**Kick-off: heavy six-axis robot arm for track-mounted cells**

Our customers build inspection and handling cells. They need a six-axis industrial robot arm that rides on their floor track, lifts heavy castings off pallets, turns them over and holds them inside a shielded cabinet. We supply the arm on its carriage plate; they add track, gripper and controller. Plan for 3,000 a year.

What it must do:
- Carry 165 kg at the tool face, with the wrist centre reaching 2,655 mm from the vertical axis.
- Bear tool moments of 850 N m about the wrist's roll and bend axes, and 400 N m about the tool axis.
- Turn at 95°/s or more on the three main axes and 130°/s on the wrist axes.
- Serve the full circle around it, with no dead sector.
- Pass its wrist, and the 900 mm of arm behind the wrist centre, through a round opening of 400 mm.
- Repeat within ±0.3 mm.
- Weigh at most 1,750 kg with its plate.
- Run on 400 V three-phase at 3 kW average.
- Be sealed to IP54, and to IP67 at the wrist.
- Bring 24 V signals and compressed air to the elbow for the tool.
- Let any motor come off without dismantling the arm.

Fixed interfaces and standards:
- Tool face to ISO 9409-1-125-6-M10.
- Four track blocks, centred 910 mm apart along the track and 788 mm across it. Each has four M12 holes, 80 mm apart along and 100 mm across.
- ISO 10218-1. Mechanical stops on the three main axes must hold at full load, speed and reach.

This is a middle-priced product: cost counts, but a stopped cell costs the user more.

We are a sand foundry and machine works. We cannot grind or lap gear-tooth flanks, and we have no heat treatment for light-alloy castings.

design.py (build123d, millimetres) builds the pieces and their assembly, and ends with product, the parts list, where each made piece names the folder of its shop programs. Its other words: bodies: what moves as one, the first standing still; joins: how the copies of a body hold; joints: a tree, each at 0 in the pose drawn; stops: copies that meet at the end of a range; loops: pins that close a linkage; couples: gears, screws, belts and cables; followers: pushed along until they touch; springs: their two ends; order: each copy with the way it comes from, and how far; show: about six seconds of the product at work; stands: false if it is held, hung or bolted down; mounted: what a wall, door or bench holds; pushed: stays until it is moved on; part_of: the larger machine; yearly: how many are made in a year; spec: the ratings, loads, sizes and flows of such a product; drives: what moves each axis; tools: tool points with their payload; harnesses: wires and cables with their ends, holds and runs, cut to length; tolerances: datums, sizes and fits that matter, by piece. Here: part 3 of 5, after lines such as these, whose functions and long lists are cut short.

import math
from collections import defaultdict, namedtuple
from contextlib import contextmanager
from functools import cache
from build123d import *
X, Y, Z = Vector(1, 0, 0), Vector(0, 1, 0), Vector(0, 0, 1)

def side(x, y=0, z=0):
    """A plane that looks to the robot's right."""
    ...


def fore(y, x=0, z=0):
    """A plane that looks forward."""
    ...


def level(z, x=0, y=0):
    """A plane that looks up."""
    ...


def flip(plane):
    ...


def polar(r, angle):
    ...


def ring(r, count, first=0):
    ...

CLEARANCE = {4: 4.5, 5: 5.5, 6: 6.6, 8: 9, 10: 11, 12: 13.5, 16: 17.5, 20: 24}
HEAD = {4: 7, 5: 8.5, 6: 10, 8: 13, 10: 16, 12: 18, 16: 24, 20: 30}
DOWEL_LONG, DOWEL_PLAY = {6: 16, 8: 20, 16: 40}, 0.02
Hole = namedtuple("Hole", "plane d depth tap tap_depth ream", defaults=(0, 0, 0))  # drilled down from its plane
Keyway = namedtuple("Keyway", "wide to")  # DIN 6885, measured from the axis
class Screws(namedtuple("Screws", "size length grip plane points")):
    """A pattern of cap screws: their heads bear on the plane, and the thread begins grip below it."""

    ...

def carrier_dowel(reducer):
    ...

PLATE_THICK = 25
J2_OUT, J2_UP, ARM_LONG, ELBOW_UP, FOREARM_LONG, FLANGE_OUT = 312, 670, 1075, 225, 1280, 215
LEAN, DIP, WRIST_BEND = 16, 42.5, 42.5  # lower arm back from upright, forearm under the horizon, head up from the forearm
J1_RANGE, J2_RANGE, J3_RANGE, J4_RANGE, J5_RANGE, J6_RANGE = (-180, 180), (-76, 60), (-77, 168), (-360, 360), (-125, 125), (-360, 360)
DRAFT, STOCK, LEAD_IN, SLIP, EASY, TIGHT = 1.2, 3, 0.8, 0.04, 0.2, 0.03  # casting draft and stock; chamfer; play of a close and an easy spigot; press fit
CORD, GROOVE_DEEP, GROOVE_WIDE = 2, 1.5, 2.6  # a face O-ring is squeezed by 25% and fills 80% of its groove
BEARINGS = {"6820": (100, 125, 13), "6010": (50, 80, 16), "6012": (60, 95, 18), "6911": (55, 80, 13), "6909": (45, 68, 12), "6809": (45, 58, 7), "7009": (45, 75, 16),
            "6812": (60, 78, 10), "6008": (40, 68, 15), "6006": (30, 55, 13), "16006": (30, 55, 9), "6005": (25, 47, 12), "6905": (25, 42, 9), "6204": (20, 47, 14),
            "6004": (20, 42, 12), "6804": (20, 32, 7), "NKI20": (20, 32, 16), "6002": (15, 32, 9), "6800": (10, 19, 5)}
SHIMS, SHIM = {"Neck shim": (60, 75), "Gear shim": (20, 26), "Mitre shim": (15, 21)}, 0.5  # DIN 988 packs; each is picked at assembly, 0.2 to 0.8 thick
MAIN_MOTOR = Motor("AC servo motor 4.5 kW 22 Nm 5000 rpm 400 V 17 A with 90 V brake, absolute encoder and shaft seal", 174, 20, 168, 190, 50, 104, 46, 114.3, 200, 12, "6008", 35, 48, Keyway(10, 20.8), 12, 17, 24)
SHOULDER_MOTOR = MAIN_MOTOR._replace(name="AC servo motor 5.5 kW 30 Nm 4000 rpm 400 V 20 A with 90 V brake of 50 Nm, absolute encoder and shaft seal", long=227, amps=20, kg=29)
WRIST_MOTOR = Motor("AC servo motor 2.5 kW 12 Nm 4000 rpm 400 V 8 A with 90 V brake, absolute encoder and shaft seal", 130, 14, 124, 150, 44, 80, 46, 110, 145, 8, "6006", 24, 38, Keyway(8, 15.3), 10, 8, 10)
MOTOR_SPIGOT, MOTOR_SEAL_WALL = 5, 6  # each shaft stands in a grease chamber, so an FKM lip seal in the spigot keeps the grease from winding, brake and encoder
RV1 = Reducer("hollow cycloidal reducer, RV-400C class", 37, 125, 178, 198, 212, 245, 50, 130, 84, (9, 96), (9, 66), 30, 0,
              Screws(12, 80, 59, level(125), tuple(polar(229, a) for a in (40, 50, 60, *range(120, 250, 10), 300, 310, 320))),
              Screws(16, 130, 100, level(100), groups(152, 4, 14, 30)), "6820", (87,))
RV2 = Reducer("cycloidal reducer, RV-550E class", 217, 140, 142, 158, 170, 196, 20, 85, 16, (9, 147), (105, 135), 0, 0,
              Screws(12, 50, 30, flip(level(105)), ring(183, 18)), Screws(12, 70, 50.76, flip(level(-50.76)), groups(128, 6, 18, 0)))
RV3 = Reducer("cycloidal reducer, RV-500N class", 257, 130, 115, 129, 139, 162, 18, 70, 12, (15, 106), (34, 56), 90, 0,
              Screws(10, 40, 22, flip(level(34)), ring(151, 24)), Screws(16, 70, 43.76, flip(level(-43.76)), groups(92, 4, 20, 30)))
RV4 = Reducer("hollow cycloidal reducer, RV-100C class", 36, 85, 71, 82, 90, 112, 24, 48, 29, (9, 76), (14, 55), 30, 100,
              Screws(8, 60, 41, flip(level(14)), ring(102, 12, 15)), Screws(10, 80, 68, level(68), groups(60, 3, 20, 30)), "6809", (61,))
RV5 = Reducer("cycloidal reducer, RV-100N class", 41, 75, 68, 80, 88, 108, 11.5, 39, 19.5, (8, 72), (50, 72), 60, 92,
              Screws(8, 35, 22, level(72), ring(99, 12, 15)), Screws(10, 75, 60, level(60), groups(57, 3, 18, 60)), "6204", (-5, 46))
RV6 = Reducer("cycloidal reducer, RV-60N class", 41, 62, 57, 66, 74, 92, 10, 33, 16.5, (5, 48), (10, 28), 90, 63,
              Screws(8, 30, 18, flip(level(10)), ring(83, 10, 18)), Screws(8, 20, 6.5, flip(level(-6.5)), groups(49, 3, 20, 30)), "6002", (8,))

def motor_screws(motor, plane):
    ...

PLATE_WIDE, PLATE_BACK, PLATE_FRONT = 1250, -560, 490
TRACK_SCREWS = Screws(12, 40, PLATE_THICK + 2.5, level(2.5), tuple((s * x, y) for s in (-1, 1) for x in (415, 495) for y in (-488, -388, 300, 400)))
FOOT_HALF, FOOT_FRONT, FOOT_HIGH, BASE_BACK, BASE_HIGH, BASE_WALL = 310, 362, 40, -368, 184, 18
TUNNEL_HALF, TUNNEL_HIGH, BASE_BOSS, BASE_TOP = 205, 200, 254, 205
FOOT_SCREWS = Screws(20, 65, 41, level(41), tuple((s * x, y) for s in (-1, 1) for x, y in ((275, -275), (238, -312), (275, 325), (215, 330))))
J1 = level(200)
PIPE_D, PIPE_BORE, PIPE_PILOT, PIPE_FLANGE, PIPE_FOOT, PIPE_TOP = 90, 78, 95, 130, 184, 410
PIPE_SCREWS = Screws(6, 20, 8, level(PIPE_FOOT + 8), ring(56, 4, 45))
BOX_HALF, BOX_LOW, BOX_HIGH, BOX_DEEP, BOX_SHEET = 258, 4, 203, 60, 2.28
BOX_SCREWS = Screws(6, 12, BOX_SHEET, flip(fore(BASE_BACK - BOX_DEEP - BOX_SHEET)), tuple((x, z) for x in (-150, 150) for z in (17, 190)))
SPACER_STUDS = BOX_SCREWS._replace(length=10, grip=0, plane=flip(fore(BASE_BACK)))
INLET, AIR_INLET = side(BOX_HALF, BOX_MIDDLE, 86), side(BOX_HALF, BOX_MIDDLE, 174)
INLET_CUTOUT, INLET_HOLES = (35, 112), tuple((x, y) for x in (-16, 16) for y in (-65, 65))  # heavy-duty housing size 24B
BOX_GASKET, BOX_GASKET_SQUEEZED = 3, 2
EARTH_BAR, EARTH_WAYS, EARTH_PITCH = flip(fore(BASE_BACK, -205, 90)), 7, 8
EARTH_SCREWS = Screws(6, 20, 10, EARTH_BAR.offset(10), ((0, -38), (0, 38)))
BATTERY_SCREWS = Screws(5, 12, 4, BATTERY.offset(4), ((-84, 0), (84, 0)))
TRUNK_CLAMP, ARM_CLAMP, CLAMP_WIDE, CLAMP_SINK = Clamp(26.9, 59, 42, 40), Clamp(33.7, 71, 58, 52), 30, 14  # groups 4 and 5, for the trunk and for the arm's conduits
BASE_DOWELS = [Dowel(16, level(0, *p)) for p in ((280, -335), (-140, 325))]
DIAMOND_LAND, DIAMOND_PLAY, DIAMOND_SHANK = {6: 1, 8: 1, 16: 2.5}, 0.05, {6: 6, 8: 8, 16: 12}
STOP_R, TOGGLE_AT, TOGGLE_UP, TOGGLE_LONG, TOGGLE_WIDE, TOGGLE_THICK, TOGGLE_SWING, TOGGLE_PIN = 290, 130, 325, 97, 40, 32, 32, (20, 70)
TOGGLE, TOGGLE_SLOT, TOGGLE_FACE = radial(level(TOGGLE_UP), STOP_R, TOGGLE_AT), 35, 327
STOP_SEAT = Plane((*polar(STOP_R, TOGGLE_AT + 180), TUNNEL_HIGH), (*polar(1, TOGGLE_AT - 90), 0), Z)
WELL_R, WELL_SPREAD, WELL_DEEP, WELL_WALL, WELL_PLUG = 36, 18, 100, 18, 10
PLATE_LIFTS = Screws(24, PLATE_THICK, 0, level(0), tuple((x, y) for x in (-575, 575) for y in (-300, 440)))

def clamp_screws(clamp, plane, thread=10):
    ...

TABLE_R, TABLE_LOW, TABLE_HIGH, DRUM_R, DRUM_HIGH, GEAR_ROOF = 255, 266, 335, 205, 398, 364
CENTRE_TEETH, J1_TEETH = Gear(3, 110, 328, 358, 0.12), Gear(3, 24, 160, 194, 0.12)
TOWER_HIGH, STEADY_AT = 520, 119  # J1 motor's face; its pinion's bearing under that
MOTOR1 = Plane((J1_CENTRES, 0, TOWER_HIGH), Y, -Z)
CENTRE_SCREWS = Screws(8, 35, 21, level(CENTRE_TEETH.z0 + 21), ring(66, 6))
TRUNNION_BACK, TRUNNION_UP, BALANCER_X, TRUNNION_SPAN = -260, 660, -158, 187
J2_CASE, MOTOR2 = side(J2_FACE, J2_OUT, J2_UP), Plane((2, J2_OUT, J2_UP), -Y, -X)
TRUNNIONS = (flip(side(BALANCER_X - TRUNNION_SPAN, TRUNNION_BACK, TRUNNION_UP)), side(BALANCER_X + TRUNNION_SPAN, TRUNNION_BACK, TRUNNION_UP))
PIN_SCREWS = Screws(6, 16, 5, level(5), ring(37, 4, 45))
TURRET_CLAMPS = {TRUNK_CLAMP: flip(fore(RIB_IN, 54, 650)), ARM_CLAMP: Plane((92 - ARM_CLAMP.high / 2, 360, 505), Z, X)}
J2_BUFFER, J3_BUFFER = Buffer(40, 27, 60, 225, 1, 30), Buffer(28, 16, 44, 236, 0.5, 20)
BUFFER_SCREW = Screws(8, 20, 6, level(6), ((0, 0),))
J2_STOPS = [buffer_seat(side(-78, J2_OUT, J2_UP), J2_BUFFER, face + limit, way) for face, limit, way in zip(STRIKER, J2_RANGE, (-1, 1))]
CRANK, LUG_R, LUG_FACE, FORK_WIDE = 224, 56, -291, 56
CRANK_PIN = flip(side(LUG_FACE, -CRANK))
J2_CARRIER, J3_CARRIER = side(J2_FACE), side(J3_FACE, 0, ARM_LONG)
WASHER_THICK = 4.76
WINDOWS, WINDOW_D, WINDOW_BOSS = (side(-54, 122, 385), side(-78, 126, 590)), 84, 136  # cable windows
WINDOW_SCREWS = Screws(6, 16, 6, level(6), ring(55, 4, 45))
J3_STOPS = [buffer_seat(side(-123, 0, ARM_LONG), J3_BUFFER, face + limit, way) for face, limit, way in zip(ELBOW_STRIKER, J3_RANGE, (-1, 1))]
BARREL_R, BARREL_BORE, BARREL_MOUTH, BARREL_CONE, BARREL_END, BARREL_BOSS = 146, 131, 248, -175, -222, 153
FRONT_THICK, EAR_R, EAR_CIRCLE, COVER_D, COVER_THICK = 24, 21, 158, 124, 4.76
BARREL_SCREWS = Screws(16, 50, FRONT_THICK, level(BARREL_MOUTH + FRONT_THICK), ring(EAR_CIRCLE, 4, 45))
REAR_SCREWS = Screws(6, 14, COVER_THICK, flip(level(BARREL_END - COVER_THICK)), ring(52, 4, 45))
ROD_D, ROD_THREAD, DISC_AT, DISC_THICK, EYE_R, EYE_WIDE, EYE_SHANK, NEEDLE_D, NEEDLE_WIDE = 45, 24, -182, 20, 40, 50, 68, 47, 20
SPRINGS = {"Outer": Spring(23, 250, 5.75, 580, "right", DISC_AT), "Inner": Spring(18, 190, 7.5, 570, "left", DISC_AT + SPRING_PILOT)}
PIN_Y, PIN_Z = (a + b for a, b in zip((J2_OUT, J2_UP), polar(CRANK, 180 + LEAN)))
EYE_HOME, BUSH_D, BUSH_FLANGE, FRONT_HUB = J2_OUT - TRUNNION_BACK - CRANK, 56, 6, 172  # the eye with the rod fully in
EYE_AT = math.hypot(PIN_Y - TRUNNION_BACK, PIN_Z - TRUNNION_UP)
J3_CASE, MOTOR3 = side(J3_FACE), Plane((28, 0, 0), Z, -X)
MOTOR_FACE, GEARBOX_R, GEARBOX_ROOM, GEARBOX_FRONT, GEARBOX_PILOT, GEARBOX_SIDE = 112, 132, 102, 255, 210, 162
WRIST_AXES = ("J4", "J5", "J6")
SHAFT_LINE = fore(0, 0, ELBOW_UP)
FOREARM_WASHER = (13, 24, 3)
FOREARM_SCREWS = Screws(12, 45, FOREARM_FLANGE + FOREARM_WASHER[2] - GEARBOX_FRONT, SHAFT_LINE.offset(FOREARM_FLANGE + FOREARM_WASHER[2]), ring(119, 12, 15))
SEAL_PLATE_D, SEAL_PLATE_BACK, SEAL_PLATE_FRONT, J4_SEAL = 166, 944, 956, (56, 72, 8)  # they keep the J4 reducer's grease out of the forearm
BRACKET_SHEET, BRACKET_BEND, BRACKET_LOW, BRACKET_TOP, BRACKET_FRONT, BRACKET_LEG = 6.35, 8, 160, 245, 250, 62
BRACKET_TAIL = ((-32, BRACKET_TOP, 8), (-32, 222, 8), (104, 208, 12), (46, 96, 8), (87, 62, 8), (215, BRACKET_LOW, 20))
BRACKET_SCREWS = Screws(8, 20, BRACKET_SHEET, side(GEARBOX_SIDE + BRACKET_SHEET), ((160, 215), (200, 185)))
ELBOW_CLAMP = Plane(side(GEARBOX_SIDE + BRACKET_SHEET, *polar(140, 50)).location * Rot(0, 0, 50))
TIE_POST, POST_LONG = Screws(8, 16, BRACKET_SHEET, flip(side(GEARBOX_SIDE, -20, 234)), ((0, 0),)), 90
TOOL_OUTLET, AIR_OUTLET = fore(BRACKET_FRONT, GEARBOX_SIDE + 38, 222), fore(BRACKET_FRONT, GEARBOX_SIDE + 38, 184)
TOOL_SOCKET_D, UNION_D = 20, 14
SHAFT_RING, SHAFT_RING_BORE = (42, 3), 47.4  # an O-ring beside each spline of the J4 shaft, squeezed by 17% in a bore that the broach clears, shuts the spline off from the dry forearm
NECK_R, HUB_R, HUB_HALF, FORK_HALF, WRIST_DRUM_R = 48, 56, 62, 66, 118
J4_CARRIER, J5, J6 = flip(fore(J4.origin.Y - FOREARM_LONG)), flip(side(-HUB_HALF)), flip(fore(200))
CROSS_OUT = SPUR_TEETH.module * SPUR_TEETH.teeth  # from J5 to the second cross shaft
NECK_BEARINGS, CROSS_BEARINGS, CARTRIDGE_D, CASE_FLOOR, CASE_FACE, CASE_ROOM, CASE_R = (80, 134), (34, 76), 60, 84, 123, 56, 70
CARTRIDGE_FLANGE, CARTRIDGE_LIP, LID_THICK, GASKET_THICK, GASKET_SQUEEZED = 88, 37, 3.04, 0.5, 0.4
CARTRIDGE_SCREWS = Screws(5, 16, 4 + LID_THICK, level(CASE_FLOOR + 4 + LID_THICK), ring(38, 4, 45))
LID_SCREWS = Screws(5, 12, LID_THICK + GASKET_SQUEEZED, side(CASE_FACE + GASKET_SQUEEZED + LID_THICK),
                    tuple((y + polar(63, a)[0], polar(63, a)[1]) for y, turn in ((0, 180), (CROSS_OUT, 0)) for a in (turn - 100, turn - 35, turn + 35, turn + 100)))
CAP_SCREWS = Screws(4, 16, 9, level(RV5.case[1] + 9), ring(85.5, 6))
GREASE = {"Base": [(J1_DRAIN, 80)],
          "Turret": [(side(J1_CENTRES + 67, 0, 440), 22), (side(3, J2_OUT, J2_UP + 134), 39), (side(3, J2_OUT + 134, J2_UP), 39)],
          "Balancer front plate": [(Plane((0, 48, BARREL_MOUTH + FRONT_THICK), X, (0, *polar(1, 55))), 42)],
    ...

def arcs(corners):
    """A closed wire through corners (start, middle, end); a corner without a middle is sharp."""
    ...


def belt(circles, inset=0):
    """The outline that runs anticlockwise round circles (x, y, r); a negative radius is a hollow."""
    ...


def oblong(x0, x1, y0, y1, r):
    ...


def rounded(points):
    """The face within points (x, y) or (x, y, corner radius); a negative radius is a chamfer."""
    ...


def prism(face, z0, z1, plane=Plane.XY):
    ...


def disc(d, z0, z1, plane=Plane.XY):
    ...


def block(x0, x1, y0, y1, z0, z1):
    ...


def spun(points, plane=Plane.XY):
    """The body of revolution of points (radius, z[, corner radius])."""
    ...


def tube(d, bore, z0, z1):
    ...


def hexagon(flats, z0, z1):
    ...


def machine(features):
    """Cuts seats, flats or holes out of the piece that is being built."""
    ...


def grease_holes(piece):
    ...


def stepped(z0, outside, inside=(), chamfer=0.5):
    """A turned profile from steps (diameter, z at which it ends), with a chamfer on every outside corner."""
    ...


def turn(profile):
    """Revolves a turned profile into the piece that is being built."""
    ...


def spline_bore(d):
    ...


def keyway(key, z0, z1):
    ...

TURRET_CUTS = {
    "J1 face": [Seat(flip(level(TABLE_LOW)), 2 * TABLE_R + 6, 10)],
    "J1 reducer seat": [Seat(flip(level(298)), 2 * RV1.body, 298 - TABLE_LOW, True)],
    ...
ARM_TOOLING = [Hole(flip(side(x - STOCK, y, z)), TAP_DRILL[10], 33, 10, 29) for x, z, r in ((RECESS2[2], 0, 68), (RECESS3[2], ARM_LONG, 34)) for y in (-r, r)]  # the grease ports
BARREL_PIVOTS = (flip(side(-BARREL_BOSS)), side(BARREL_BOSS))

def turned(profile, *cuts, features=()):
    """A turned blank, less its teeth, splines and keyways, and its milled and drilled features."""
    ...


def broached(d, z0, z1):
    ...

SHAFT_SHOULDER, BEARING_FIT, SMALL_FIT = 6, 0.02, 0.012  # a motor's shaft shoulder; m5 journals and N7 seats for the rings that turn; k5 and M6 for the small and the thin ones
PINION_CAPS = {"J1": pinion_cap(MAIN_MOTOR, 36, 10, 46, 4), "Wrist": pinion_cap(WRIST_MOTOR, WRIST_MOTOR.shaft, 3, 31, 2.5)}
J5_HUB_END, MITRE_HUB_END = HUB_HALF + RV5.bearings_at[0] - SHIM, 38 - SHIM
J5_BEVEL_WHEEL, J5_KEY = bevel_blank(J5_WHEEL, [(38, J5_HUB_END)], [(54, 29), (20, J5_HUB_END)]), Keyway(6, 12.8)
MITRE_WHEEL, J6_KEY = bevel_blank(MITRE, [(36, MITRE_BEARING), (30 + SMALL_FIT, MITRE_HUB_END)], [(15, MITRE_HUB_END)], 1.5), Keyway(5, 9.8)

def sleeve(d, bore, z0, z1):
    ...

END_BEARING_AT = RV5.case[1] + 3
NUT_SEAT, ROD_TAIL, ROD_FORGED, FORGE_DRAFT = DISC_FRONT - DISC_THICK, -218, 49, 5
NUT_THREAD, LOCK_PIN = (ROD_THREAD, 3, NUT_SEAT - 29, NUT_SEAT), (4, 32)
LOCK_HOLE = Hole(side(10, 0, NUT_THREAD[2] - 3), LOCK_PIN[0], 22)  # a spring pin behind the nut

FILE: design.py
PLATE_HOLES = [*(h._replace(plane=h.plane.offset(-2.5)) for h in TRACK_SCREWS.clear()), *FOOT_SCREWS.tapped(PLATE_THICK), *PLATE_LIFTS.tapped(),
               *(pin.hole(through=PLATE_THICK + 2) for pin in (BASE_DOWELS[0], BASE_DOWELS[1]._replace(d=DIAMOND_SHANK[16])))]
PLATE_OUTLINE = oblong(-PLATE_WIDE / 2, PLATE_WIDE / 2, PLATE_BACK, PLATE_FRONT, 10)


def make_carriage_plate():
    with BuildPart() as piece:
        extrude(Face(belt(PLATE_OUTLINE)), PLATE_THICK, dir=-Z)
        machine(PLATE_HOLES)
    return piece.part


def washer_arc(reducer, wide, past):
    """The hardened washer under one group of a carrier's screws."""
    screws = reducer.carrier_screws
    group = screws.points[:len(screws.points) // 3]
    r, first, last = math.hypot(*group[0]), *(math.degrees(math.atan2(y, x)) for x, y in (group[0], group[-1]))
    angles = (first - past, (first + last) / 2, last + past)
    with BuildPart() as piece:
        with BuildSketch() as outline:
            add(Face(arcs([tuple(Vector(polar(r + s * wide / 2, a)) for a in angles[::s]) for s in (1, -1)])))
            fillet(outline.vertices(), wide / 3)
            with Locations(*group):
                Circle(CLEARANCE[screws.size] / 2, mode=Mode.SUBTRACT)
        extrude(amount=WASHER_THICK)
    return piece.part


def make_j2_washer_arc():
    return washer_arc(RV2, 28, 10)


def make_j3_washer_plate():
    return washer_arc(RV3, 40, 12)


def make_balancer_cover():
    with BuildPart() as piece:
        with BuildSketch():
            Circle(COVER_D / 2)
            with Locations(*REAR_SCREWS.points):
                Circle(CLEARANCE[REAR_SCREWS.size] / 2, mode=Mode.SUBTRACT)
        extrude(amount=COVER_THICK)
    return piece.part


def make_cartridge_plate():
    with BuildPart() as piece:
        with BuildSketch():
            Circle(CARTRIDGE_FLANGE / 2)
            Circle(CARTRIDGE_LIP / 2, mode=Mode.SUBTRACT)
            with Locations(*CARTRIDGE_SCREWS.points):
                Circle(CLEARANCE[CARTRIDGE_SCREWS.size] / 2, mode=Mode.SUBTRACT)
        extrude(amount=LID_THICK)
    return piece.part


def gear_lid(thick, room=0):
    with BuildPart() as piece:
        with BuildSketch():
            with Locations((CROSS_OUT / 2, 0)):
                SlotCenterToCenter(CROSS_OUT, 2 * CASE_R)
                if room:
                    SlotCenterToCenter(CROSS_OUT, 2 * room, mode=Mode.SUBTRACT)
            with Locations(*LID_SCREWS.points):
                Circle(CLEARANCE[LID_SCREWS.size] / 2, mode=Mode.SUBTRACT)
        extrude(amount=thick)
    return piece.part


def make_gear_cover():
    return gear_lid(LID_THICK)


def make_cover_gasket():
    return gear_lid(GASKET_THICK, CASE_ROOM)


BOX = fore(BASE_BACK - BOX_DEEP - BOX_SHEET, 0, (BOX_LOW + BOX_HIGH) / 2)
BOX_BEND, BOX_WALL, BOX_HALF_HIGH = 2.5, BOX_DEEP + BOX_SHEET - BOX_GASKET_SQUEEZED, (BOX_HIGH - BOX_LOW) / 2
INLET_SCREWS = Screws(4, 12, 4, level(4), INLET_HOLES)


def in_box(plane):
    return Plane(BOX.location.inverse() * plane.location)


BOX_HOLES = INLET_SCREWS._replace(plane=in_box(INLET)).clear()


def make_connector_box():
    t, r = BOX_SHEET, BOX_BEND

    def channel(half):
        return rounded([(-half, BOX_WALL), (-half, 0, r + t), (half, 0, r + t), (half, BOX_WALL), (half - t, BOX_WALL), (half - t, t, r), (t - half, t, r), (t - half, BOX_WALL)])
    with BuildPart() as piece:
        extrude(Plane.XZ * channel(BOX_HALF), BOX_HALF_HIGH - r - t, both=True)
        extrude(Plane.YZ * channel(BOX_HALF_HIGH), BOX_HALF - r - t, both=True)
        for x in (-BOX_HALF, BOX_HALF - t):  # the end walls close the corners
            add(block(x, x + t, -BOX_HALF_HIGH, BOX_HALF_HIGH, r + 2 * t, BOX_WALL))
        with BuildSketch(in_box(INLET)):
            RectangleRounded(*INLET_CUTOUT, 2)
        with BuildSketch(in_box(AIR_INLET)):
            Circle(UNION_D / 2 + 0.25)
        extrude(amount=-t, mode=Mode.SUBTRACT)
        machine(BOX_HOLES + BOX_SCREWS._replace(plane=in_box(BOX_SCREWS.plane)).clear())
    return piece.part


GASKET_FRAME, GASKET_CORNER = ((BOX_HALF + 2, BOX_HALF_HIGH + 1.5), (BOX_HALF - 10, BOX_HALF_HIGH - 7)), 3  # half its outside and half its window


def make_box_gasket():
    with BuildPart() as piece:
        with BuildSketch():
            for (x, y), mode in zip(GASKET_FRAME, (Mode.ADD, Mode.SUBTRACT)):
                RectangleRounded(2 * x, 2 * y, GASKET_CORNER, mode=mode)
        extrude(amount=BOX_GASKET)
    return piece.part


def make_corner_seal():
    """A bead that closes the slit and the relief in a corner of the connector box"""
    return prism(rounded([(0, 0), (-8, 0), (0, -8)]), BOX_SHEET + 1, BOX_WALL)

def make_harness_bracket():
    t, r, flat_end = BRACKET_SHEET, BRACKET_BEND, BRACKET_FRONT - 15
    with BuildPart() as piece:
        with BuildSketch():
            add(rounded([(flat_end, BRACKET_LOW), (flat_end, BRACKET_TOP), *BRACKET_TAIL]))
            with Locations(*BRACKET_SCREWS.points, on_bracket(TIE_POST.plane).origin):
                Circle(CLEARANCE[BRACKET_SCREWS.size] / 2, mode=Mode.SUBTRACT)
        extrude(amount=t, dir=Z)
        add(prism(rounded([(flat_end, 0), (BRACKET_FRONT, 0, r + t), (BRACKET_FRONT, BRACKET_LEG), (BRACKET_FRONT - t, BRACKET_LEG), (BRACKET_FRONT - t, t, r), (flat_end, t)]), -BRACKET_TOP, -BRACKET_LOW, Plane.XZ))
        for outlet, d in ((TOOL_OUTLET, TOOL_SOCKET_D), (AIR_OUTLET, UNION_D)):
            add(disc(d + 0.5, -2 * t, t, on_bracket(outlet)), mode=Mode.SUBTRACT)
        machine(BRACKET_HOLES)
    return piece.part


def on_bracket(plane):
    return Plane(side(GEARBOX_SIDE).location.inverse() * plane.location)


BRACKET_HOLES = clamp_screws(ARM_CLAMP, on_bracket(ELBOW_CLAMP)).tapped(BRACKET_SHEET)


# ================================================================ bought units and standard parts
def octagon(flats, across):
    a, b = flats / 2, across / math.sqrt(2) - flats / 2
    return rounded([(a, -b), (a, b), (b, a), (-b, a), (-a, b), (-a, -b), (-b, -a), (b, -a)])


def motor_section(motor, less=0):
    return octagon(motor.body - less, motor.circle - HEAD[motor.screw] - 3 - less)


def power_socket(motor):
    return side(motor.body / 2 + 16, 0, motor.brake / 2 - motor.long)


def encoder_socket(motor):
    return side(motor.cap / 2 + 10, 0, -motor.long - 28)


def motor_bearings(motor):
    """Where the rotor's front and rear bearing stand."""
    return -BEARINGS[motor.bearing][2], 4 - motor.long


def motor_seal(motor):
    """Bore, outside and width of the lip seal in front of the rotor's bearing."""
    journal = BEARINGS[motor.bearing][0]
    return journal, journal + 2 * MOTOR_SEAL_WALL, MOTOR_SPIGOT


def rotor_room(motor):
    journal, outside, wide = BEARINGS[motor.bearing]
    return [disc(journal + 0.5, -motor.long, SHAFT_SHOULDER), *(disc(outside, z, z + wide) for z in motor_bearings(motor))]


def make_motor_stator(motor):
    back = motor.brake - motor.long
    with BuildPart() as piece:
        extrude(octagon(motor.square, motor.circle * 1.15), -motor.plate)
        extrude(motor_section(motor), back)
        turn(stepped(0, [(motor.pilot - SLIP, MOTOR_SPIGOT)]))
        add([*rotor_room(motor), disc(motor_seal(motor)[1], 0, MOTOR_SPIGOT), disc(0.84 * motor.body, back, -motor.plate - 2)], mode=Mode.SUBTRACT)
        machine(motor_screws(motor, Plane.XY).clear())
    return piece.part


def make_motor_winding(motor):
    return tube(0.84 * motor.body, 0.5 * motor.body + 1.5, motor.brake - motor.long + 4, -motor.plate - 4)


def make_motor_rotor(motor):
    back, journal = motor.brake - motor.long, BEARINGS[motor.bearing][0]
    with BuildPart() as piece:
        turn(stepped(-motor.long - 14, [(10, -motor.long + 3), (journal, back - 10), (0.6 * motor.body, back - 5), (journal, back + 12), (0.5 * motor.body, -motor.plate - 12),
                                        (journal, SHAFT_SHOULDER), (motor.shaft - 0.02, motor.shaft_long)]))
        add(keyway(Keyway(motor.key.wide - 0.02, motor.key.to - 0.3), SHAFT_SHOULDER + 3, motor.shaft_long - 3))
        machine([shaft_end_hole(motor)])
    return piece.part


def shaft_end_hole(motor):
    return Screws(motor.end_screw, 2.6 * motor.end_screw, 0, level(motor.shaft_long), ((0, 0),)).tapped()[0]


def make_motor_brake(motor):
    back = motor.brake - motor.long
    with BuildPart() as piece:
        add(prism(motor_section(motor), -motor.long, back))
        add([*rotor_room(motor), disc(0.7 * motor.body, back - 10.3, back)], mode=Mode.SUBTRACT)
        add(prism(octagon(30, 38), -17, -12, power_socket(motor)))
        add(disc(POWER_PLUG.thread[0], -12, 0, power_socket(motor)))
    return piece.part


def make_motor_encoder(motor):
    """The encoder's body, and its board on three posts."""
    with BuildPart() as piece:
        add(tube(motor.cap - 22, 10.2, -motor.long - 18, -motor.long))
        add([disc(5, -motor.long - 26, -motor.long - 18, level(0, *p)) for p in ring(motor.cap / 2 - 18, 3)])
        add(disc(motor.cap - 16, -motor.long - 27.6, -motor.long - 26))
        add([block(x - 6, x + 6, y - 6, y + 6, -motor.long - 30, -motor.long - 27.6) for x, y in ring(15, 3, 60)])
    return piece.part


def make_motor_cap(motor):
    with BuildPart() as piece:
        add(prism(motor_section(motor, 6), -motor.long - 11, -motor.long))
        add(prism(octagon(motor.cap, motor.cap), -motor.long - motor.cap_long, -motor.long))
        fillet(piece.faces().sort_by(Axis.Z)[0].edges(), 5)
        add(disc(ENCODER_PLUG.thread[0], -12, 0, encoder_socket(motor)))
        add(disc(motor.cap - 8, 4 - motor.long - motor.cap_long, -motor.long), mode=Mode.SUBTRACT)
    return piece.part


Plug = namedtuple("Plug", "thread d high reach")  # angled: its cable leaves so high over the socket, and so far to the side
POWER_PLUG, ENCODER_PLUG, PLUG_GRIP = Plug((23, 1), 26, 16, 48), Plug((12, 1), 16, 11, 36), 6


def make_plug(plug):
    (socket, _), d, high, reach = plug
    with BuildPart() as piece:
        turn(stepped(-PLUG_GRIP, [(d + 1, high + d / 2 + 1)], chamfer=1.5))
        add(disc(socket, -PLUG_GRIP, 0), mode=Mode.SUBTRACT)
        add(disc(d - 2, 0, reach - 10, side(0, 0, high)))
        add(side(0, 0, high) * hexagon(d - 5, reach - 10, reach))
    return piece.part


def levels(reducer, *shares):
    return [round(s * reducer.thick, 1) for s in shares]


def throw(reducer):
    return round(0.008 * reducer.pins, 1)


def pin_ring(reducer):
    return (3 * reducer.pins + reducer.carrier) / 4


def crank_points(reducer):
    return ring(reducer.cranks, 3, reducer.post + 60)


def posts(reducer, z0, z1, more=0):
    screws = reducer.carrier_screws
    r = math.hypot(*screws.points[0])
    inner, outer, half = r - 0.9 * screws.size - more, min(r + 0.9 * screws.size, reducer.carrier - 2) + more, 37 + math.degrees(more / r)
    return [prism(Face(arcs([tuple(Vector(polar(radius, reducer.post + turn_by + s * a)) for a in (-half, 0, half)) for radius, s in ((outer, 1), (inner, -1))])), z0, z1) for turn_by in (0, 120, 240)]


def bolted_through(screws):
    return screws.plane.origin.Z > 0


def case_holes(reducer):
    screws = reducer.case_screws
    return [*(screws.tapped() if reducer is RV1 else screws.clear()), screws.dowel().hole(-1 if reducer is RV1 else 1, DOWEL_PLAY), *CAP_SCREWS.tapped() * (reducer is RV5)]


def carrier_holes(reducer):
    screws = reducer.carrier_screws
    grease_ways = [Hole(level(reducer.thick, *p), 6, reducer.thick + 6) for p in ring(0.8 * reducer.cranks, 3, reducer.post)] * (reducer in (RV4, RV5))
    return [*(screws.clear() if bolted_through(screws) else screws.tapped()), carrier_dowel(reducer).hole(1, DOWEL_PLAY), *grease_ways, *grease_holes("J6 reducer carrier") * (reducer is RV6)]


def o_ring_at(reducer):
    return reducer.flange[0] - 7 if reducer.flange[1] == reducer.case[1] else reducer.flange[1] + 6


def face_ring_r(reducer):
    """The O-ring of the output face lies between the grease and every hole that leads outside."""
    screws = reducer.carrier_screws
    return reducer.carrier - 3 if bolted_through(screws) else round(math.hypot(*screws.points[0])) - screws.size - 1


def make_reducer_case(reducer):
    (z0, z1), (f0, f1) = reducer.case, reducer.flange
    outside = [(2 * reducer.body - SLIP, f0)] * (f0 > z0) + [(2 * reducer.rim, f1)] + [(2 * reducer.body - SLIP, z1)] * (z1 > f1)
    with BuildPart() as piece:
        turn(stepped(z0, outside, list(zip((2 * reducer.pins, 2 * pin_ring(reducer), 2 * reducer.pins), (*levels(reducer, 0.32, 0.61), z1))), LEAD_IN))
        add(tube(2 * reducer.body, 2 * reducer.body - 4.8, o_ring_at(reducer) - 2, o_ring_at(reducer) + 2), mode=Mode.SUBTRACT)
        machine(case_holes(reducer))
    return piece.part


def make_reducer_carrier(reducer):
    floor, a, b, top = levels(reducer, 0.1, 0.32, 0.61, 0.8)
    with BuildPart() as piece:
        turn(stepped(-5 * bool(reducer.spigot), [(reducer.spigot - SLIP, 0)] * bool(reducer.spigot) + [(2 * reducer.carrier - SLIP, a)], chamfer=LEAD_IN))
        add(posts(reducer, a, b))
        add(disc(2 * reducer.carrier - SLIP, b, top))
        add(disc(2 * reducer.bore, floor if reducer is RV6 else -5, top), mode=Mode.SUBTRACT)
        add([disc(0.16 * reducer.carrier, floor, top, level(0, *p)) for p in crank_points(reducer)], mode=Mode.SUBTRACT)
        for z in reducer.bearings_at:
            _, outside, wide = BEARINGS[reducer.input_bearing]
            add([disc(outside, z, z + wide), disc(outside - wide / 2, z - 1, z + wide + 1)], mode=Mode.SUBTRACT)
        if reducer is not RV6:
            add(tube(2 * face_ring_r(reducer) + GROOVE_WIDE, 2 * face_ring_r(reducer) - GROOVE_WIDE, 0, GROOVE_DEEP), mode=Mode.SUBTRACT)
        machine(carrier_holes(reducer))
    return piece.part


def make_reducer_disc(reducer):
    z0, z1 = levels(reducer, 0.33, 0.46)
    with BuildPart() as piece:
        add(tube(2 * (pin_ring(reducer) - throw(reducer)) - 0.4, 2 * (reducer.bore + throw(reducer)), z0, z1))
        add(posts(reducer, z0, z1, throw(reducer) + 0.5), mode=Mode.SUBTRACT)
        add([disc(0.24 * reducer.carrier, z0, z1, level(0, *p)) for p in crank_points(reducer)], mode=Mode.SUBTRACT)
    return piece.part


def make_reducer_crank(reducer):
    """A crank with its two eccentrics and its spur wheel."""
    with BuildPart() as piece:
        add(disc(0.16 * reducer.carrier, *levels(reducer, 0.1, 0.96)))
        add([disc(0.24 * reducer.carrier, *levels(reducer, z, z + 0.13), level(0, s * throw(reducer))) for z, s in ((0.33, 1), (0.47, -1))])
        add(disc(2 * (reducer.cranks - reducer.sun) - 0.4, *levels(reducer, 0.84, 0.96)))
    return piece.part


def make_reducer_bearing(reducer):
    return tube(2 * reducer.pins, 2 * reducer.carrier + SLIP, *levels(reducer, 0, 0.13))


def make_lip_seal(bore, outside, wide):
    r, rim = bore / 2, outside / 2
    return spun([(r, 0), (rim, 0), (rim, wide), (rim - 2, wide), (rim - 2, 2), (r + 2, 2), (r + 2, 0.8 * wide), (r, 0.8 * wide)])


def make_reducer_seal(reducer):
    return make_lip_seal(2 * reducer.carrier - SLIP, 2 * reducer.pins, min(12, math.floor(0.18 * reducer.thick - reducer.case[0])))


def make_o_ring(bore, cord):
    return Solid.make_torus((bore + cord) / 2, cord / 2)


def make_case_ring(reducer):
    return make_o_ring(2 * reducer.body - 4.8, 3)


def make_face_ring(reducer):
    return make_o_ring(2 * face_ring_r(reducer) - CORD, CORD)


def sun_steps(reducer, neck):
    _, z0, z1 = levels(reducer, 0.8, 0.84, 0.96)
    return [(neck, z0), (2 * reducer.sun, z1)]


def make_j1_input_gear():
    face = CENTRE_TEETH.z0 - J1.origin.Z
    return turned(stepped(RV1.bearings_at[0], [(100, 100), *sun_steps(RV1, 107), (156, face), (100 - SLIP, face + 5)], [(PIPE_D + 3, face + 5)]), features=J1_INPUT_HOLES)


J1_INPUT_HOLES = CENTRE_SCREWS.on(level(-J1.origin.Z)).tapped()
SUN_ENDS = {"J2": 76, "J3": 69}  # from the motor's face


def make_motor_input_gear(reducer, end):
    seat = MAIN_MOTOR.shaft_long + 0.5
    return turned(stepped(SHAFT_SHOULDER, [(52, seat + 4), (2 * reducer.sun, end)], [(MAIN_MOTOR.shaft, seat), (CLEARANCE[MAIN_MOTOR.end_screw], end)]), keyway(MAIN_MOTOR.key, SHAFT_SHOULDER, seat))


def make_j4_input_gear():
    return turned(stepped(RV4.bearings_at[0] - 2, [(47.5, RV4.bearings_at[0]), (45, 68), *sun_steps(RV4, 48), (J4_SEAL[0], 138)], [(36, 84.5), (spline_bore(47), 110), (SHAFT_RING_BORE, 138)], LEAD_IN), broached(47, 84.5, 110))


KEYS = {"J5": (J5_KEY, 42, 22), "J6": (J6_KEY, 26, 18)}  # a bevel wheel's keyway; its key's middle, from the apex, and length


def key_seat(axis):
    key, middle, _ = KEYS[axis]
    return side(key.to - 0.3 - key.wide, 0, middle)


def make_key(axis):
    key, _, long = KEYS[axis]
    with BuildPart() as piece:
        with BuildSketch():
            SlotOverall(long, key.wide - 0.02, rotation=90)
        extrude(amount=key.wide)
    return piece.part


def make_j5_input_gear():
    with BuildPart() as piece:
        turn(stepped(29 - HUB_HALF, [(20 + TIGHT, J5_HUB_END - HUB_HALF), (20, 60), *sun_steps(RV5, 26), (12.6, END_BEARING_AT), (10, END_BEARING_AT + 5)]))
        add(Pos(0, 0, -HUB_HALF) * (key_seat("J5") * make_key("J5")), mode=Mode.SUBTRACT)
    return piece.part


def make_j6_input_gear():
    """Its neck bears on the 6002, which takes the mitre wheel's thrust."""
    apex, journal = J6.origin.Y - CROSS_OUT, RV6.bearings_at[0]
    with BuildPart() as piece:
        turn(stepped(journal, [(15, journal + BEARINGS[RV6.input_bearing][2]), *sun_steps(RV6, 17.6), (15, apex - MITRE_HUB_END), (15 + TIGHT, apex - 15)]))
        add(flip(level(apex)) * (key_seat("J6") * make_key("J6")), mode=Mode.SUBTRACT)
    return piece.part


def make_bearing_ring(code, outer):
    bore, outside, wide = BEARINGS[code]
    split = bore + 0.32 * (outside - bore)
    return turned(sleeve(outside, split + 0.1, 0, wide) if outer else sleeve(split, bore, 0, wide))


def make_needle_ring():
    """The outer ring of an NKI 20/16 with its needles."""
    _, outside, wide = BEARINGS["NKI20"]
    return turned(stepped(0, [(outside, wide)], [(27, 2), (23.94, wide - 2), (27, wide)], 0.3))


def make_shim(name):
    bore, outside = SHIMS[name]
    return tube(outside - EASY, bore + EASY, 0, SHIM)


def make_dowel(d, long):
    return turned(stepped(0, [(d, long)], chamfer=0.1 * d))


def make_diamond_pin(d):
    """Its head is relieved to two lands, which lie on y."""
    half, r = DOWEL_LONG[d] / 2, (d - DIAMOND_PLAY) / 2
    x, y = DIAMOND_LAND[d] / 2, math.sqrt(r ** 2 - DIAMOND_LAND[d] ** 2 / 4)
    reliefs = [prism(rounded([(s * x, d), (s * x, y), (s * 0.7 * r, 0), (s * x, -y), (s * x, -d), (s * d, 0)]), 0, half) for s in (-1, 1)]
    return turned(stepped(-half, [(DIAMOND_SHANK[d] + (TIGHT if d > 8 else BEARING_FIT), 0), (2 * r, half)], chamfer=min(1, 0.1 * d)), *reliefs)


def make_closed_bearing(bore, outside, wide):
    return turned(sleeve(outside, bore, 0, wide))


def make_caged_bearing(code, part):
    """The inner ring (0), the balls in their cage (1) or the outer ring (2)."""
    bore, outside, wide = BEARINGS[code]
    pitch, ball = (bore + outside) / 2, 0.29 * (outside - bore)
    with BuildPart() as piece:
        if part == 1:
            add(tube(pitch + 3, pitch - 3, wide / 2 - 1, wide / 2 + 1))
            with Locations(*((*p, wide / 2) for p in ring(pitch / 2, 10, 18))):
                Sphere(ball / 2)
        else:
            turn(sleeve(outside, pitch + 4, 0, wide) if part else sleeve(pitch - 4, bore, 0, wide))
            add(Solid.make_torus(pitch / 2, ball / 2 + 0.03, level(wide / 2)), mode=Mode.SUBTRACT)
    return piece.part


def make_washer(bore, outside, thick):
    return tube(outside, bore, 0, thick)


def make_screw(size, length):
    with BuildPart() as piece:
        add(spun([(0, -length), (size / 2 - 0.5, -length), (size / 2, 0.5 - length), (size / 2, 0), (HEAD[size] / 2, 0), (HEAD[size] / 2, 0.9 * size), (0.44 * HEAD[size], size), (0, size)]))
        add(hexagon({4: 3, 5: 4, 6: 5, 8: 6, 10: 8, 12: 10, 16: 14, 20: 17}[size], 0.45 * size, size), mode=Mode.SUBTRACT)
    return piece.part


def make_grease_plug():
    return turned(stepped(-10, [(10, 0)]), hexagon(5, -3.9, 0))


def make_insert_nut(size):
    flats, high, collar, whole = {4: (7, 3.2, 6.2, 5), 24: (36, 21.5, 32, 28.7)}[size]
    with BuildPart() as piece:
        add([hexagon(flats, 0, high), disc(collar, high, whole)])
        add(disc(size, 0, whole), mode=Mode.SUBTRACT)
    return piece.part


def make_locknut():
    return turned(stepped(0, [(54, 2), (65, 10)], [(45, 10)]), *(Rot(0, 0, a) * block(30, 34, -3, 3, 0, 10) for a in range(0, 360, 90)))


def make_earth_bar():
    high = EARTH_SCREWS.grip
    with BuildPart() as piece:
        add(block(-6, 6, -45, 45, 0, high))
        with BuildSketch(level(high)):
            with GridLocations(0, EARTH_PITCH, 1, EARTH_WAYS):
                Circle(3)
        extrude(amount=3)
        with BuildSketch(side(6, 0, high / 2)):
            with GridLocations(EARTH_PITCH, 0, EARTH_WAYS, 1):
                Circle(2.5)
        extrude(amount=-10, mode=Mode.SUBTRACT)
        machine(EARTH_SCREWS._replace(plane=level(high)).clear())
    return piece.part


SPACER_TAP = 14


def make_box_spacer():
    with BuildPart() as piece:
        add([hexagon(10, 0, BOX_DEEP), disc(6, -SPACER_STUDS.length, 0)])
        add(disc(6, BOX_DEEP - SPACER_TAP, BOX_DEEP), mode=Mode.SUBTRACT)
    return piece.part


def make_tie_post():
    with BuildPart() as piece:
        add(hexagon(13, 0, POST_LONG))
        add(disc(TIE_POST.size, 0, SPACER_TAP), mode=Mode.SUBTRACT)
    return piece.part


def make_cable_clamp(clamp):
    screws = clamp_screws(clamp, Plane.XY)
    with BuildPart() as piece:
        with BuildSketch():
            RectangleRounded(clamp.long, CLAMP_WIDE, 6)
        extrude(amount=clamp.high)
        add(disc(clamp.d, -CLAMP_WIDE, CLAMP_WIDE, fore(0, 0, clamp.high / 2)), mode=Mode.SUBTRACT)
        machine(screws.sunk(11, CLAMP_SINK + 1))
        machine(screws.clear())
    return piece.part


GLAND_HIGH = 24


def make_cable_entry(clamp):
    return turned(stepped(0, [(WINDOW_BOSS - 6, WINDOW_SCREWS.grip), (56, GLAND_HIGH)], [(clamp.d, GLAND_HIGH)], 2), features=WINDOW_SCREWS.clear())


def make_pipe_boot():
    """A cone that sheds chips and coolant; the harness turns in its lip."""
    lip, seat, rim = TRUNK_CLAMP.d / 2 + 1, PIPE_BORE / 2 - 4.8, PIPE_D / 2 - 1
    return spun([(seat - 3, -10), (seat, -10, -1), (seat, 0), (rim, 0), (rim, 3), (lip + 2, 14), (lip, 14), (lip, 12), (seat - 3, 3)])


def make_inlet_housing():
    with BuildPart() as piece:
        for long, high in ((140, INLET_SCREWS.grip), (120, 28)):
            with BuildSketch():
                RectangleRounded(43, long, 5)
            extrude(amount=high)
        add(disc(6, -26, 26, side(0, 0, 16)))
        add(block(-17, 17, -55, 55, 0, 28), mode=Mode.SUBTRACT)
        machine(INLET_SCREWS.clear())
    return piece.part


INSERT_BACK, BULKHEAD_BACK = 10, 18
INLET_NAME = "heavy-duty modular bulkhead connector size 24B, 830 V, IP65: six modules of three 40 A and four 10 A contacts, and earth"


def make_inlet_insert():
    with BuildPart() as piece:
        add(block(-16.9, 16.9, -55, 55, -INSERT_BACK, 20))
        with BuildSketch(level(20)):
            with GridLocations(0, 16, 1, 6):
                Rectangle(30, 14.6)
        extrude(amount=6)
    return piece.part


def make_bulkhead(d, bore_from):
    """A panel socket or an air union."""
    with BuildPart() as piece:
        add([disc(d, -BULKHEAD_BACK, 16), hexagon(d + 5, 0, 4)])
        add(disc(d - 8, bore_from, 16), mode=Mode.SUBTRACT)
    return piece.part


def make_thin_nut(d):
    with BuildPart() as piece:
        add(hexagon(d + 5, 0, 4))
        add(disc(d, 0, 4), mode=Mode.SUBTRACT)
    return piece.part


CELL_D, CELL_LONG, CELL_STEP, BATTERY_DEEP = 34, 61.5, 36, 38


def make_battery_case():
    with BuildPart() as piece:
        with BuildSketch():
            RectangleRounded(184, 30, 6)
        extrude(amount=BATTERY_SCREWS.grip)
        with BuildSketch():
            RectangleRounded(150, 76, 6)
        extrude(amount=BATTERY_DEEP)
        with BuildSketch(level(BATTERY_DEEP + LID_SEAL_SQUEEZED)):
            with GridLocations(CELL_STEP, 0, 4, 1):
                Rectangle(CELL_D + 0.4, CELL_LONG)
        extrude(amount=-CELL_D - 0.4, mode=Mode.SUBTRACT)
        machine(BATTERY_SCREWS._replace(plane=level(BATTERY_SCREWS.grip)).clear())
        machine(BATTERY_LID_SCREWS.tapped())
    return piece.part


LID_SEAL, LID_SEAL_SQUEEZED = 1, 0.8
BATTERY_LID_SCREWS = Screws(4, 12, 3 + LID_SEAL_SQUEEZED, level(BATTERY_DEEP + 3 + LID_SEAL_SQUEEZED), ((0, -34.4), (0, 34.4)))


def make_battery_seal():
    with BuildPart() as piece:
        with BuildSketch(level(BATTERY_DEEP)):
            RectangleRounded(150, 76, 6)
            Rectangle(143, 62, mode=Mode.SUBTRACT)
        extrude(amount=LID_SEAL)
        machine(BATTERY_LID_SCREWS.clear())
    return piece.part


def make_battery_lid():
    with BuildPart() as piece:
        with BuildSketch(level(BATTERY_DEEP + LID_SEAL_SQUEEZED)):
            RectangleRounded(150, 78, 6)
        extrude(amount=BATTERY_LID_SCREWS.grip - LID_SEAL_SQUEEZED)
        machine(BATTERY_LID_SCREWS.clear())
    return piece.part


def make_cell():
    return turned(stepped(0, [(CELL_D, CELL_LONG - 1.5), (9, CELL_LONG)]))


# ================================================================ the links' frames in the pose
ROBOT = Pos(0, 0, TRACK_SCREWS.length - TRACK_SCREWS.plane.origin.Z)
ARM = ROBOT * Pos(0, J2_OUT, J2_UP) * Rot(LEAN, 0, 0)
BALANCER = ROBOT * Plane((BALANCER_X, TRUNNION_BACK, TRUNNION_UP), X, (0, PIN_Y - TRUNNION_BACK, PIN_Z - TRUNNION_UP)).location
ELBOW = ARM * Pos(0, 0, ARM_LONG) * Rot(-LEAN - DIP, 0, 0)
WRIST = ELBOW * Pos(0, FOREARM_LONG, ELBOW_UP)
HAND = WRIST * Rot(WRIST_BEND, 0, 0)


# ================================================================ the order of assembly, which gives each copy its place and its body
PLACES, BODIES, JOINS, ORDER, JOINTS, COUPLES, DRIVES = defaultdict(list), defaultdict(list), [], [[]], [], [], []


def at(frame, plane):
    return frame * plane.location


def point(frame, x=0, y=0, z=0):
    return [round(c, 3) for c in (frame * Pos(x, y, z)).position]


def way(frame, x=0, y=0, z=0):
    return [round(c, 6) for c in ((frame * Pos(x, y, z)).position - frame.position).normalized()]


def place(piece, body, *frames):
    names = [f"{piece}-{len(PLACES[piece]) + k + 1}" for k in range(len(frames))]
    PLACES[piece] += frames
    BODIES[body] += names
    return names


def put(names, frame, travel):
    """One step: the copies come along the frame's z, from travel away; the first of a group just lies there."""
    ORDER[-1].append({"put": names, **({"from": way(frame, z=travel), "travel": abs(travel)} if travel else {})})


def round_the_corner(names, frame, lift, aside):
    """One step: the copies come in from the side, and then down the frame's z."""
    ORDER[-1].append({"put": names, "path": [[round(move.length * c, 4) for c in way(frame, *move)] for move in (Z * lift, Vector(aside))]})


def fit(piece, body, frame, travel=0, pressed=None):
    put(names := place(piece, body, frame), frame, travel)
    if pressed:
        JOINS.append([names[0], pressed, "press"])
    return names[0]


@contextmanager
def group(name, frame, travel):
    ORDER.append([])
    yield
    steps = ORDER.pop()
    ORDER[-1].append({"group": name, "steps": steps})
    put(["@" + name], frame, travel)


WASHERS = {"Foot washer": (21, 37, 3), "Track washer": (13, 24, 2.5), "Washer M10 heavy": (10.5, 28, 4), "Washer M6 heavy": (6.4, 17, 3), "Toggle washer": (20.2, 28, 1),
           "Forearm washer": FOREARM_WASHER}


def screw(body, frame, screws, washer=None, sideways=0, path=None):
    """A pattern of screws, class 12.9, set in thread locker that also seals them; those that stand under an overhang are first brought in from the side."""
    head = at(frame, screws.plane)
    for piece in filter(None, (washer, f"Screw M{screws.size}x{screws.length}")):
        names = place(piece, body, *(at(frame, p) for p in screws.planes(WASHERS[piece][2] if piece == washer else 0)))
        if not (sideways or path):
            put(names, head, screws.length + 60)
            continue
        for name, p in zip(names, screws.points):
            round_the_corner([name], head, *path or (screws.length + 5, Vector(p).normalized() * sideways))


def dowel(body, frame, pin, host, way=1):
    """A diamond pin, pressed into its host, which lies under the joint's face (1) or over it (-1)."""
    long = DOWEL_LONG[pin.d]
    fit(f"Dowel {pin.d}x{long}", body, at(frame, pin.plane if way > 0 else flip(pin.plane)), long, host)


def face_ring(body, face, bore):
    fit(f"O ring {bore}x{CORD}", body, face * Pos(0, 0, -GROOVE_DEEP / 2), 60)


def bearing(code, frame, travel, shaft, housing, bodies):
    # Rings on shafts and in wheels, and the one in the forearm, are pressed; those in iron and on or in a cartridge are push fits, which shoulders locate
    rings = [place(f"Bearing {code} {which} ring", body, frame)[0] for which, body in zip(("inner", "outer"), bodies)]
    put(rings + [name for body in bodies[2:] for name in place(f"Bearing {code} balls", body, frame)], frame, travel)
    JOINS.extend([one, seat, "press"] for one, seat in zip(rings, (shaft, housing)))


def hinge(name, on, moves, frame, limits=None, pose=0):
    JOINTS.append({"name": name, "type": "hinge", "on": on, "moves": moves, "at": point(frame), "axis": way(frame, z=1), **({"range": [a - pose for a in limits]} if limits else {})})


def geared(body, on, frame, drive, ratio, between, **more):
    hinge(body, on, body, frame)
    COUPLES.append({"follows": body, "drive": drive, "ratio": ratio, "between": between, **more})


def in_mesh(frame, teeth, mate, mate_teeth):
    """A gear's frame, turned so that its teeth lie in the gaps of its mate."""
    def toward(a, b):
        p = (a.inverse() * b * Pos(0, 0, 30)).position
        return math.degrees(math.atan2(p.Y, p.X))
    return frame * Rot(0, 0, toward(frame, mate) + (180 + toward(mate, frame) * mate_teeth) / teeth)


def grease_plugs(body, frame, ports):
    for plane, *_ in ports:
        fit("Grease plug", body, at(frame, plane), 30)


REDUCERS = {"J1": RV1, "J2": RV2, "J3": RV3, "J4": RV4, "J5": RV5, "J6": RV6}


def reducer_unit(axis, carrier, case, travel, gear=None):
    """Carrier, case and input gear are each a body and a frame."""
    unit, (inner, hub), (outer, rim) = REDUCERS[axis], carrier, case
    names = place(f"{axis} reducer case", outer, rim) + place(f"{axis} reducer carrier", inner, hub)
    names += place(f"{axis} cycloid disc", inner, hub * Pos(throw(unit), 0, 0), hub * Pos(-throw(unit), 0, levels(unit, 0.47)[0] - levels(unit, 0.33)[0]))
    names += place(f"{axis} crank", inner, *(hub * Pos(*p) for p in crank_points(unit)))
    names += place(f"{axis} main bearing", inner, *(hub * Pos(0, 0, z) for z in (levels(unit, 0.32)[0] - levels(unit, 0.13)[0], *levels(unit, 0.61))))
    names += place(f"{axis} lip seal", outer, rim * Pos(0, 0, unit.case[0])) + place(f"{axis} O ring", outer, rim * Pos(0, 0, o_ring_at(unit)))
    if unit is not RV6:
        names += place(f"{axis} face ring", inner, hub * Pos(0, 0, GROOVE_DEEP - CORD / 2))
    if gear:
        names += place(f"{axis} input gear", *gear) + place(f"{axis} input bearing", inner, *(hub * Pos(0, 0, z) for z in unit.bearings_at))
    put(names + (place("J5 end bearing", outer, rim * Pos(0, 0, END_BEARING_AT)) if unit is RV5 else []), rim, travel)


def reduced(axis, body, on, frame, output="crank"):
    geared(body, on, frame, axis, REDUCERS[axis].ratio, [f"{axis} input gear-1", f"{axis} {output}-1"], unit=True)


MOTORS = {"Main motor": MAIN_MOTOR, "Shoulder motor": SHOULDER_MOTOR, "Wrist motor": WRIST_MOTOR}
MOTOR_OF = {"J1": "Main motor", "J2": "Shoulder motor", "J3": "Main motor", **dict.fromkeys(WRIST_AXES, "Wrist motor")}
# At each joint: rated and peak N m, the less of what the motor gives at 80% efficiency and what the reducer bears; degrees a second
RATINGS = {"J1": (2980, 8950, 110), "J2": (5200, 13400, 110), "J3": (4520, 11300, 110), "J4": (980, 2450, 150), "J5": (980, 2450, 150), "J6": (490, 1225, 220)}
# The ways in which a motor's two cables leave their plugs
PLUG_TURNS = {"J1": (90, 0), "J2": (180, 180), "J3": (270, 180), "J4": (270, 270), "J5": (270, 270), "J6": (225, 180)}
PLUGS = {}


def motor_unit(axis, body, frame, shaft, turns_with=()):
    kind, motor = MOTOR_OF[axis], MOTORS[MOTOR_OF[axis]]
    names = place(f"{kind} stator", body, frame) + place(f"{kind} rotor", f"{axis} rotor", shaft)
    DRIVES.append({"joint": axis, "by": names[:2], **dict(zip(("rated", "peak", "speed"), RATINGS[axis])), "brake": True, **({"with": turns_with[-1]} if turns_with else {})})
    for part in ("winding", "brake", "encoder", "cap", "seal"):
        names += place(f"{kind} {part}", body, frame)
    for z, share in zip(motor_bearings(motor), [f"{axis} rotor with {other}" for other in turns_with] + [body] * 2):
        names += place(f"{kind} bearing", share, frame * Pos(0, 0, z))
    put(names, frame, 0)
    PLUGS[axis] = [(body, name, at(frame, socket(motor)) * Rot(0, 0, angle)) for name, socket, angle in zip(names[3:6:2], (power_socket, encoder_socket), PLUG_TURNS[axis])]


def end_screw(axis, frame, size, length, z, cap=None):
    if cap:
        fit(f"{cap} pinion cap", f"{axis} rotor", frame * Pos(0, 0, z), 20)
        z += PINION_CAPS[cap].outer[-1][1]
    screw(f"{axis} rotor", frame, Screws(size, length, 0, level(z), ((0, 0),)))


def coaxial_motor(axis, body, frame, screw_length):
    face_ring(body, frame * Rot(180, 0, 0), math.ceil(MAIN_MOTOR.pilot))
    with group(f"{axis} motor", frame, -120):
        motor_unit(axis, body, frame, frame)
        fit(f"{axis} input gear", f"{axis} rotor", frame, 60)
        end_screw(axis, frame, MAIN_MOTOR.end_screw, screw_length, SUN_ENDS[axis])
    screw(body, frame, motor_screws(MAIN_MOTOR, Plane.XY))
    reduced(axis, f"{axis} rotor", body, frame)


def hard_stops(piece, body, frame, seats):
    for seat in seats:
        fit(piece, body, at(frame, seat), 15)
        screw(body, at(frame, seat), BUFFER_SCREW)


CLAMPS = [*((clamp, "turret", at(ROBOT, p), 10) for clamp, p in TURRET_CLAMPS.items()), (ARM_CLAMP, "elbow", at(ELBOW, ELBOW_CLAMP), 6)]


def cable_clamp(clamp, body, frame, thread):
    path = (200, X * 320) if clamp is TRUNK_CLAMP else None  # that one comes in behind the J1 motor
    if path:
        round_the_corner(place("Trunk clamp", body, frame), frame, *path)
    else:
        fit("Arm clamp", body, frame, 120)
    screw(body, frame, clamp_screws(clamp, Plane.XY, thread), path=path)

def build_j1():
    axis, motor = at(ROBOT, J1), at(ROBOT, MOTOR1)
    shaft = in_mesh(motor, J1_TEETH.teeth, ROBOT, CENTRE_TEETH.teeth)
    fit("Carriage plate", "base", ROBOT)
    put(place("Track washer", "base", *(at(ROBOT, p) for p in TRACK_SCREWS.planes(WASHERS["Track washer"][2]))), ROBOT, 20)
    put(place("Track screw", "base", *(at(ROBOT, p) for p in TRACK_SCREWS.planes())), ROBOT, 60)
    fit("Dowel 16x40", "base", at(ROBOT, BASE_DOWELS[0].plane.offset(-DOWEL_LONG[16] / 2)), 40, "Carriage plate-1")
    first, second = (pin.plane.origin for pin in BASE_DOWELS)
    fit("Diamond pin", "base", at(ROBOT, Plane(second, first - second, Z)), 40, "Carriage plate-1")
    with group("base", ROBOT, 40):
        base = fit("Base", "base", ROBOT)
        dowel("base", axis, carrier_dowel(RV1), base)
        grease_plugs("base", ROBOT, GREASE["Base"])
    screw("base", ROBOT, FOOT_SCREWS, "Foot washer")
    fit("Stop pin", "base", at(ROBOT, STOP_SEAT), TUNNEL_HIGH + 20, base)
    fit("Well plug", "base", at(ROBOT, STOP_SEAT.offset(-WELL_PLUG)), 70, base)
    face_ring("base", at(ROBOT, level(PIPE_FOOT)), PIPE_PILOT)
    fit("Cable pipe", "base", ROBOT, 40)
    screw("base", ROBOT, PIPE_SCREWS)
    fit("Pipe liner", "base", ROBOT, 250, "Cable pipe-1")
    reducer_unit("J1", ("base", axis), ("turret", axis), 220, ("centre gear", axis))
    screw("base", axis, RV1.carrier_screws)
    fit("Centre wheel", "centre gear", ROBOT, 90)
    screw("centre gear", ROBOT, CENTRE_SCREWS)
    bearing("6820", ROBOT * Pos(0, 0, GEAR_ROOF), 60, "Centre wheel-1", "Turret-1", ("centre gear", "turret"))
    with group("turret", ROBOT, 160):
        fit("Turret", "turret", ROBOT)
        fit("Pipe seal", "turret", at(ROBOT, TURRET_CUTS["pipe seal seat"][0].plane), 140, "Turret-1")
        grease_plugs("turret", ROBOT, GREASE["Turret"])
        dowel("turret", axis, RV1.case_screws.dowel(), "Turret-1", -1)
        put(place("Stop toggle", "toggle", at(ROBOT, TOGGLE) * Rot(0, 0, -90)), ROBOT, -90)
        put(place("Toggle washer", "turret", *(at(ROBOT, p.offset(TOGGLE_SLOT / 2 - WASHERS["Toggle washer"][2])) for p in (TOGGLE, flip(TOGGLE)))), ROBOT, -90)
        fit("Toggle pin", "turret", at(ROBOT, TOGGLE.offset(TOGGLE_FACE - STOP_R - TOGGLE_PIN[1])), 80, "Turret-1")
    screw("turret", axis, RV1.case_screws)
    face_ring("turret", at(ROBOT, flip(MOTOR1)), math.ceil(MAIN_MOTOR.pilot))
    with group("J1 motor", motor, -240):
        motor_unit("J1", "turret", motor, shaft)
        with group("J1 pinion", shaft, 60):
            fit("J1 pinion", "J1 rotor", shaft)
            bearing("6010", shaft * Pos(0, 0, STEADY_AT), -140, "J1 pinion-1", "Turret-1", ("J1 rotor", "turret"))
        end_screw("J1", shaft, MAIN_MOTOR.end_screw, 180, J1_TEETH.z1, "J1")
    screw("turret", motor, motor_screws(MAIN_MOTOR, Plane.XY))
    hinge("J1", "base", "turret", axis, J1_RANGE)
    hinge("toggle", "turret", "toggle", at(ROBOT, TOGGLE), (-TOGGLE_SWING, TOGGLE_SWING))
    reduced("J1", "centre gear", "turret", ROBOT * Pos(0, 0, CENTRE_TEETH.z0))
    geared("J1 rotor", "turret", motor, "centre gear", CENTRE_TEETH.teeth / J1_TEETH.teeth, ["J1 pinion-1", "Centre wheel-1"])


def washer_arcs(piece, frame, screws):
    put(place(piece, "lower arm", *(at(frame, screws.plane.offset(-WASHER_THICK)) * Rot(0, 0, a) for a in (0, 120, 240))), frame, -80)
    screw("lower arm", frame, screws)


def build_j2():
    case, carrier = at(ROBOT, J2_CASE), at(ARM, J2_CARRIER)
    hinge("J2", "turret", "lower arm", at(ARM, side(0)), J2_RANGE, LEAN)
    dowel("turret", case, RV2.case_screws.dowel(), "Turret-1")
    hard_stops("J2 buffer", "turret", ROBOT, J2_STOPS)
    reducer_unit("J2", ("lower arm", carrier), ("turret", case), -40)
    screw("turret", case, RV2.case_screws)
    coaxial_motor("J2", "turret", at(ROBOT, MOTOR2), 45)
    with group("lower arm", carrier, -400):
        fit("Lower arm", "lower arm", ARM)
        hard_stops("J3 buffer", "lower arm", ARM, J3_STOPS)
        for seat, reducer in ((J2_CARRIER, RV2), (J3_CARRIER, RV3)):
            dowel("lower arm", at(ARM, seat), carrier_dowel(reducer), "Lower arm-1")
        grease_plugs("lower arm", ARM, ARM_TOOLING)
    washer_arcs("J2 washer arc", carrier, RV2.carrier_screws)


ROD_FRAME, EYE_FRAME = BALANCER * Pos(0, 0, EYE_AT - EYE_HOME), at(BALANCER, Plane((0, 0, EYE_AT), Z, X))


def build_balancer():
    with group("balancer", BALANCER, -560):
        fit("Balancer barrel", "barrel", BALANCER)
        for pivot in BARREL_PIVOTS:
            fit("Needle bearing", "barrel", at(BALANCER, pivot.offset(-NEEDLE_WIDE)), 30, "Balancer barrel-1")
        with group("spring pack", BALANCER, 500):  # a press holds the disc down while the nut is tightened against the eye and pinned
            fit("Balancer front plate", "barrel", BALANCER)
            fit("Rod bush", "barrel", BALANCER, 130, "Balancer front plate-1")
            grease_plugs("barrel", BALANCER, GREASE["Balancer front plate"])
            with group("rod", BALANCER, 520):
                rod = fit("Balancer rod", "rod", ROD_FRAME)
                for face in (level(EYE_WIDE / 2), flip(level(-EYE_WIDE / 2))):
                    fit("Needle bearing", "rod", at(EYE_FRAME, face.offset(-NEEDLE_WIDE - 2)), 40, rod)
            for which in ("Inner", "Outer"):
                fit(f"{which} spring", "barrel", ROD_FRAME * Pos(0, 0, SPRINGS[which].seat), -480)
            fit("Spring disc", "rod", ROD_FRAME, -70)
            fit("Rod nut", "rod", at(ROD_FRAME, flip(level(NUT_SEAT))), 50)
            fit("Lock pin", "rod", at(ROD_FRAME, side(-LOCK_PIN[1] / 2, 0, LOCK_HOLE.plane.origin.Z)), 40, rod)
        screw("barrel", BALANCER, BARREL_SCREWS)
        fit("Balancer cover", "barrel", at(BALANCER, flip(level(BARREL_END))), 20)
        screw("barrel", BALANCER, REAR_SCREWS)
    # With the arm upright the eye lacks 2 mm to its pin; a jack screw in place of the rear cover pushes the rod out so far
    for piece, body, frame in (*(("Trunnion pin", "turret", at(ROBOT, p)) for p in TRUNNIONS), ("Crank pin", "lower arm", at(ARM, CRANK_PIN))):
        fit(piece, body, frame, 70 if body == "turret" else 260)
        screw(body, frame, PIN_SCREWS)
    hinge("balancer swing", "turret", "barrel", at(BALANCER, side(0)))
    longest = math.dist((TRUNNION_BACK - J2_OUT, TRUNNION_UP - J2_UP), polar(CRANK, 180 + J2_RANGE[0] - J2_BUFFER.overrun - math.degrees(J2_BUFFER.fold / J2_BUFFER.r)))
    JOINTS.append({"name": "balancer stroke", "type": "slide", "on": "barrel", "moves": "rod", "at": point(BALANCER, z=BARREL_MOUTH), "axis": way(BALANCER, z=1),
                   "range": [math.floor(EYE_HOME - EYE_AT), math.ceil(longest - EYE_AT)]})


def build_j3():
    case, carrier = at(ELBOW, J3_CASE), at(ARM, J3_CARRIER)
    hinge("J3", "lower arm", "elbow", at(ELBOW, side(0)), J3_RANGE, -LEAN - DIP)
    with group("elbow", case, 60):
        fit("Elbow housing", "elbow", ELBOW)
        dowel("elbow", case, RV3.case_screws.dowel(), "Elbow housing-1")
        dowel("elbow", ELBOW, FOREARM_SCREWS.dowel(), "Elbow housing-1")
        reducer_unit("J3", ("lower arm", carrier), ("elbow", case), -120)
        screw("elbow", case, RV3.case_screws)
        grease_plugs("elbow", ELBOW, GREASE["Elbow housing"])
        build_forearm()
    washer_arcs("J3 washer plate", carrier, RV3.carrier_screws)
    coaxial_motor("J3", "elbow", at(ELBOW, MOTOR3), 40)


LINE, NECK = at(ELBOW, SHAFT_LINE), at(WRIST, flip(fore(0)))
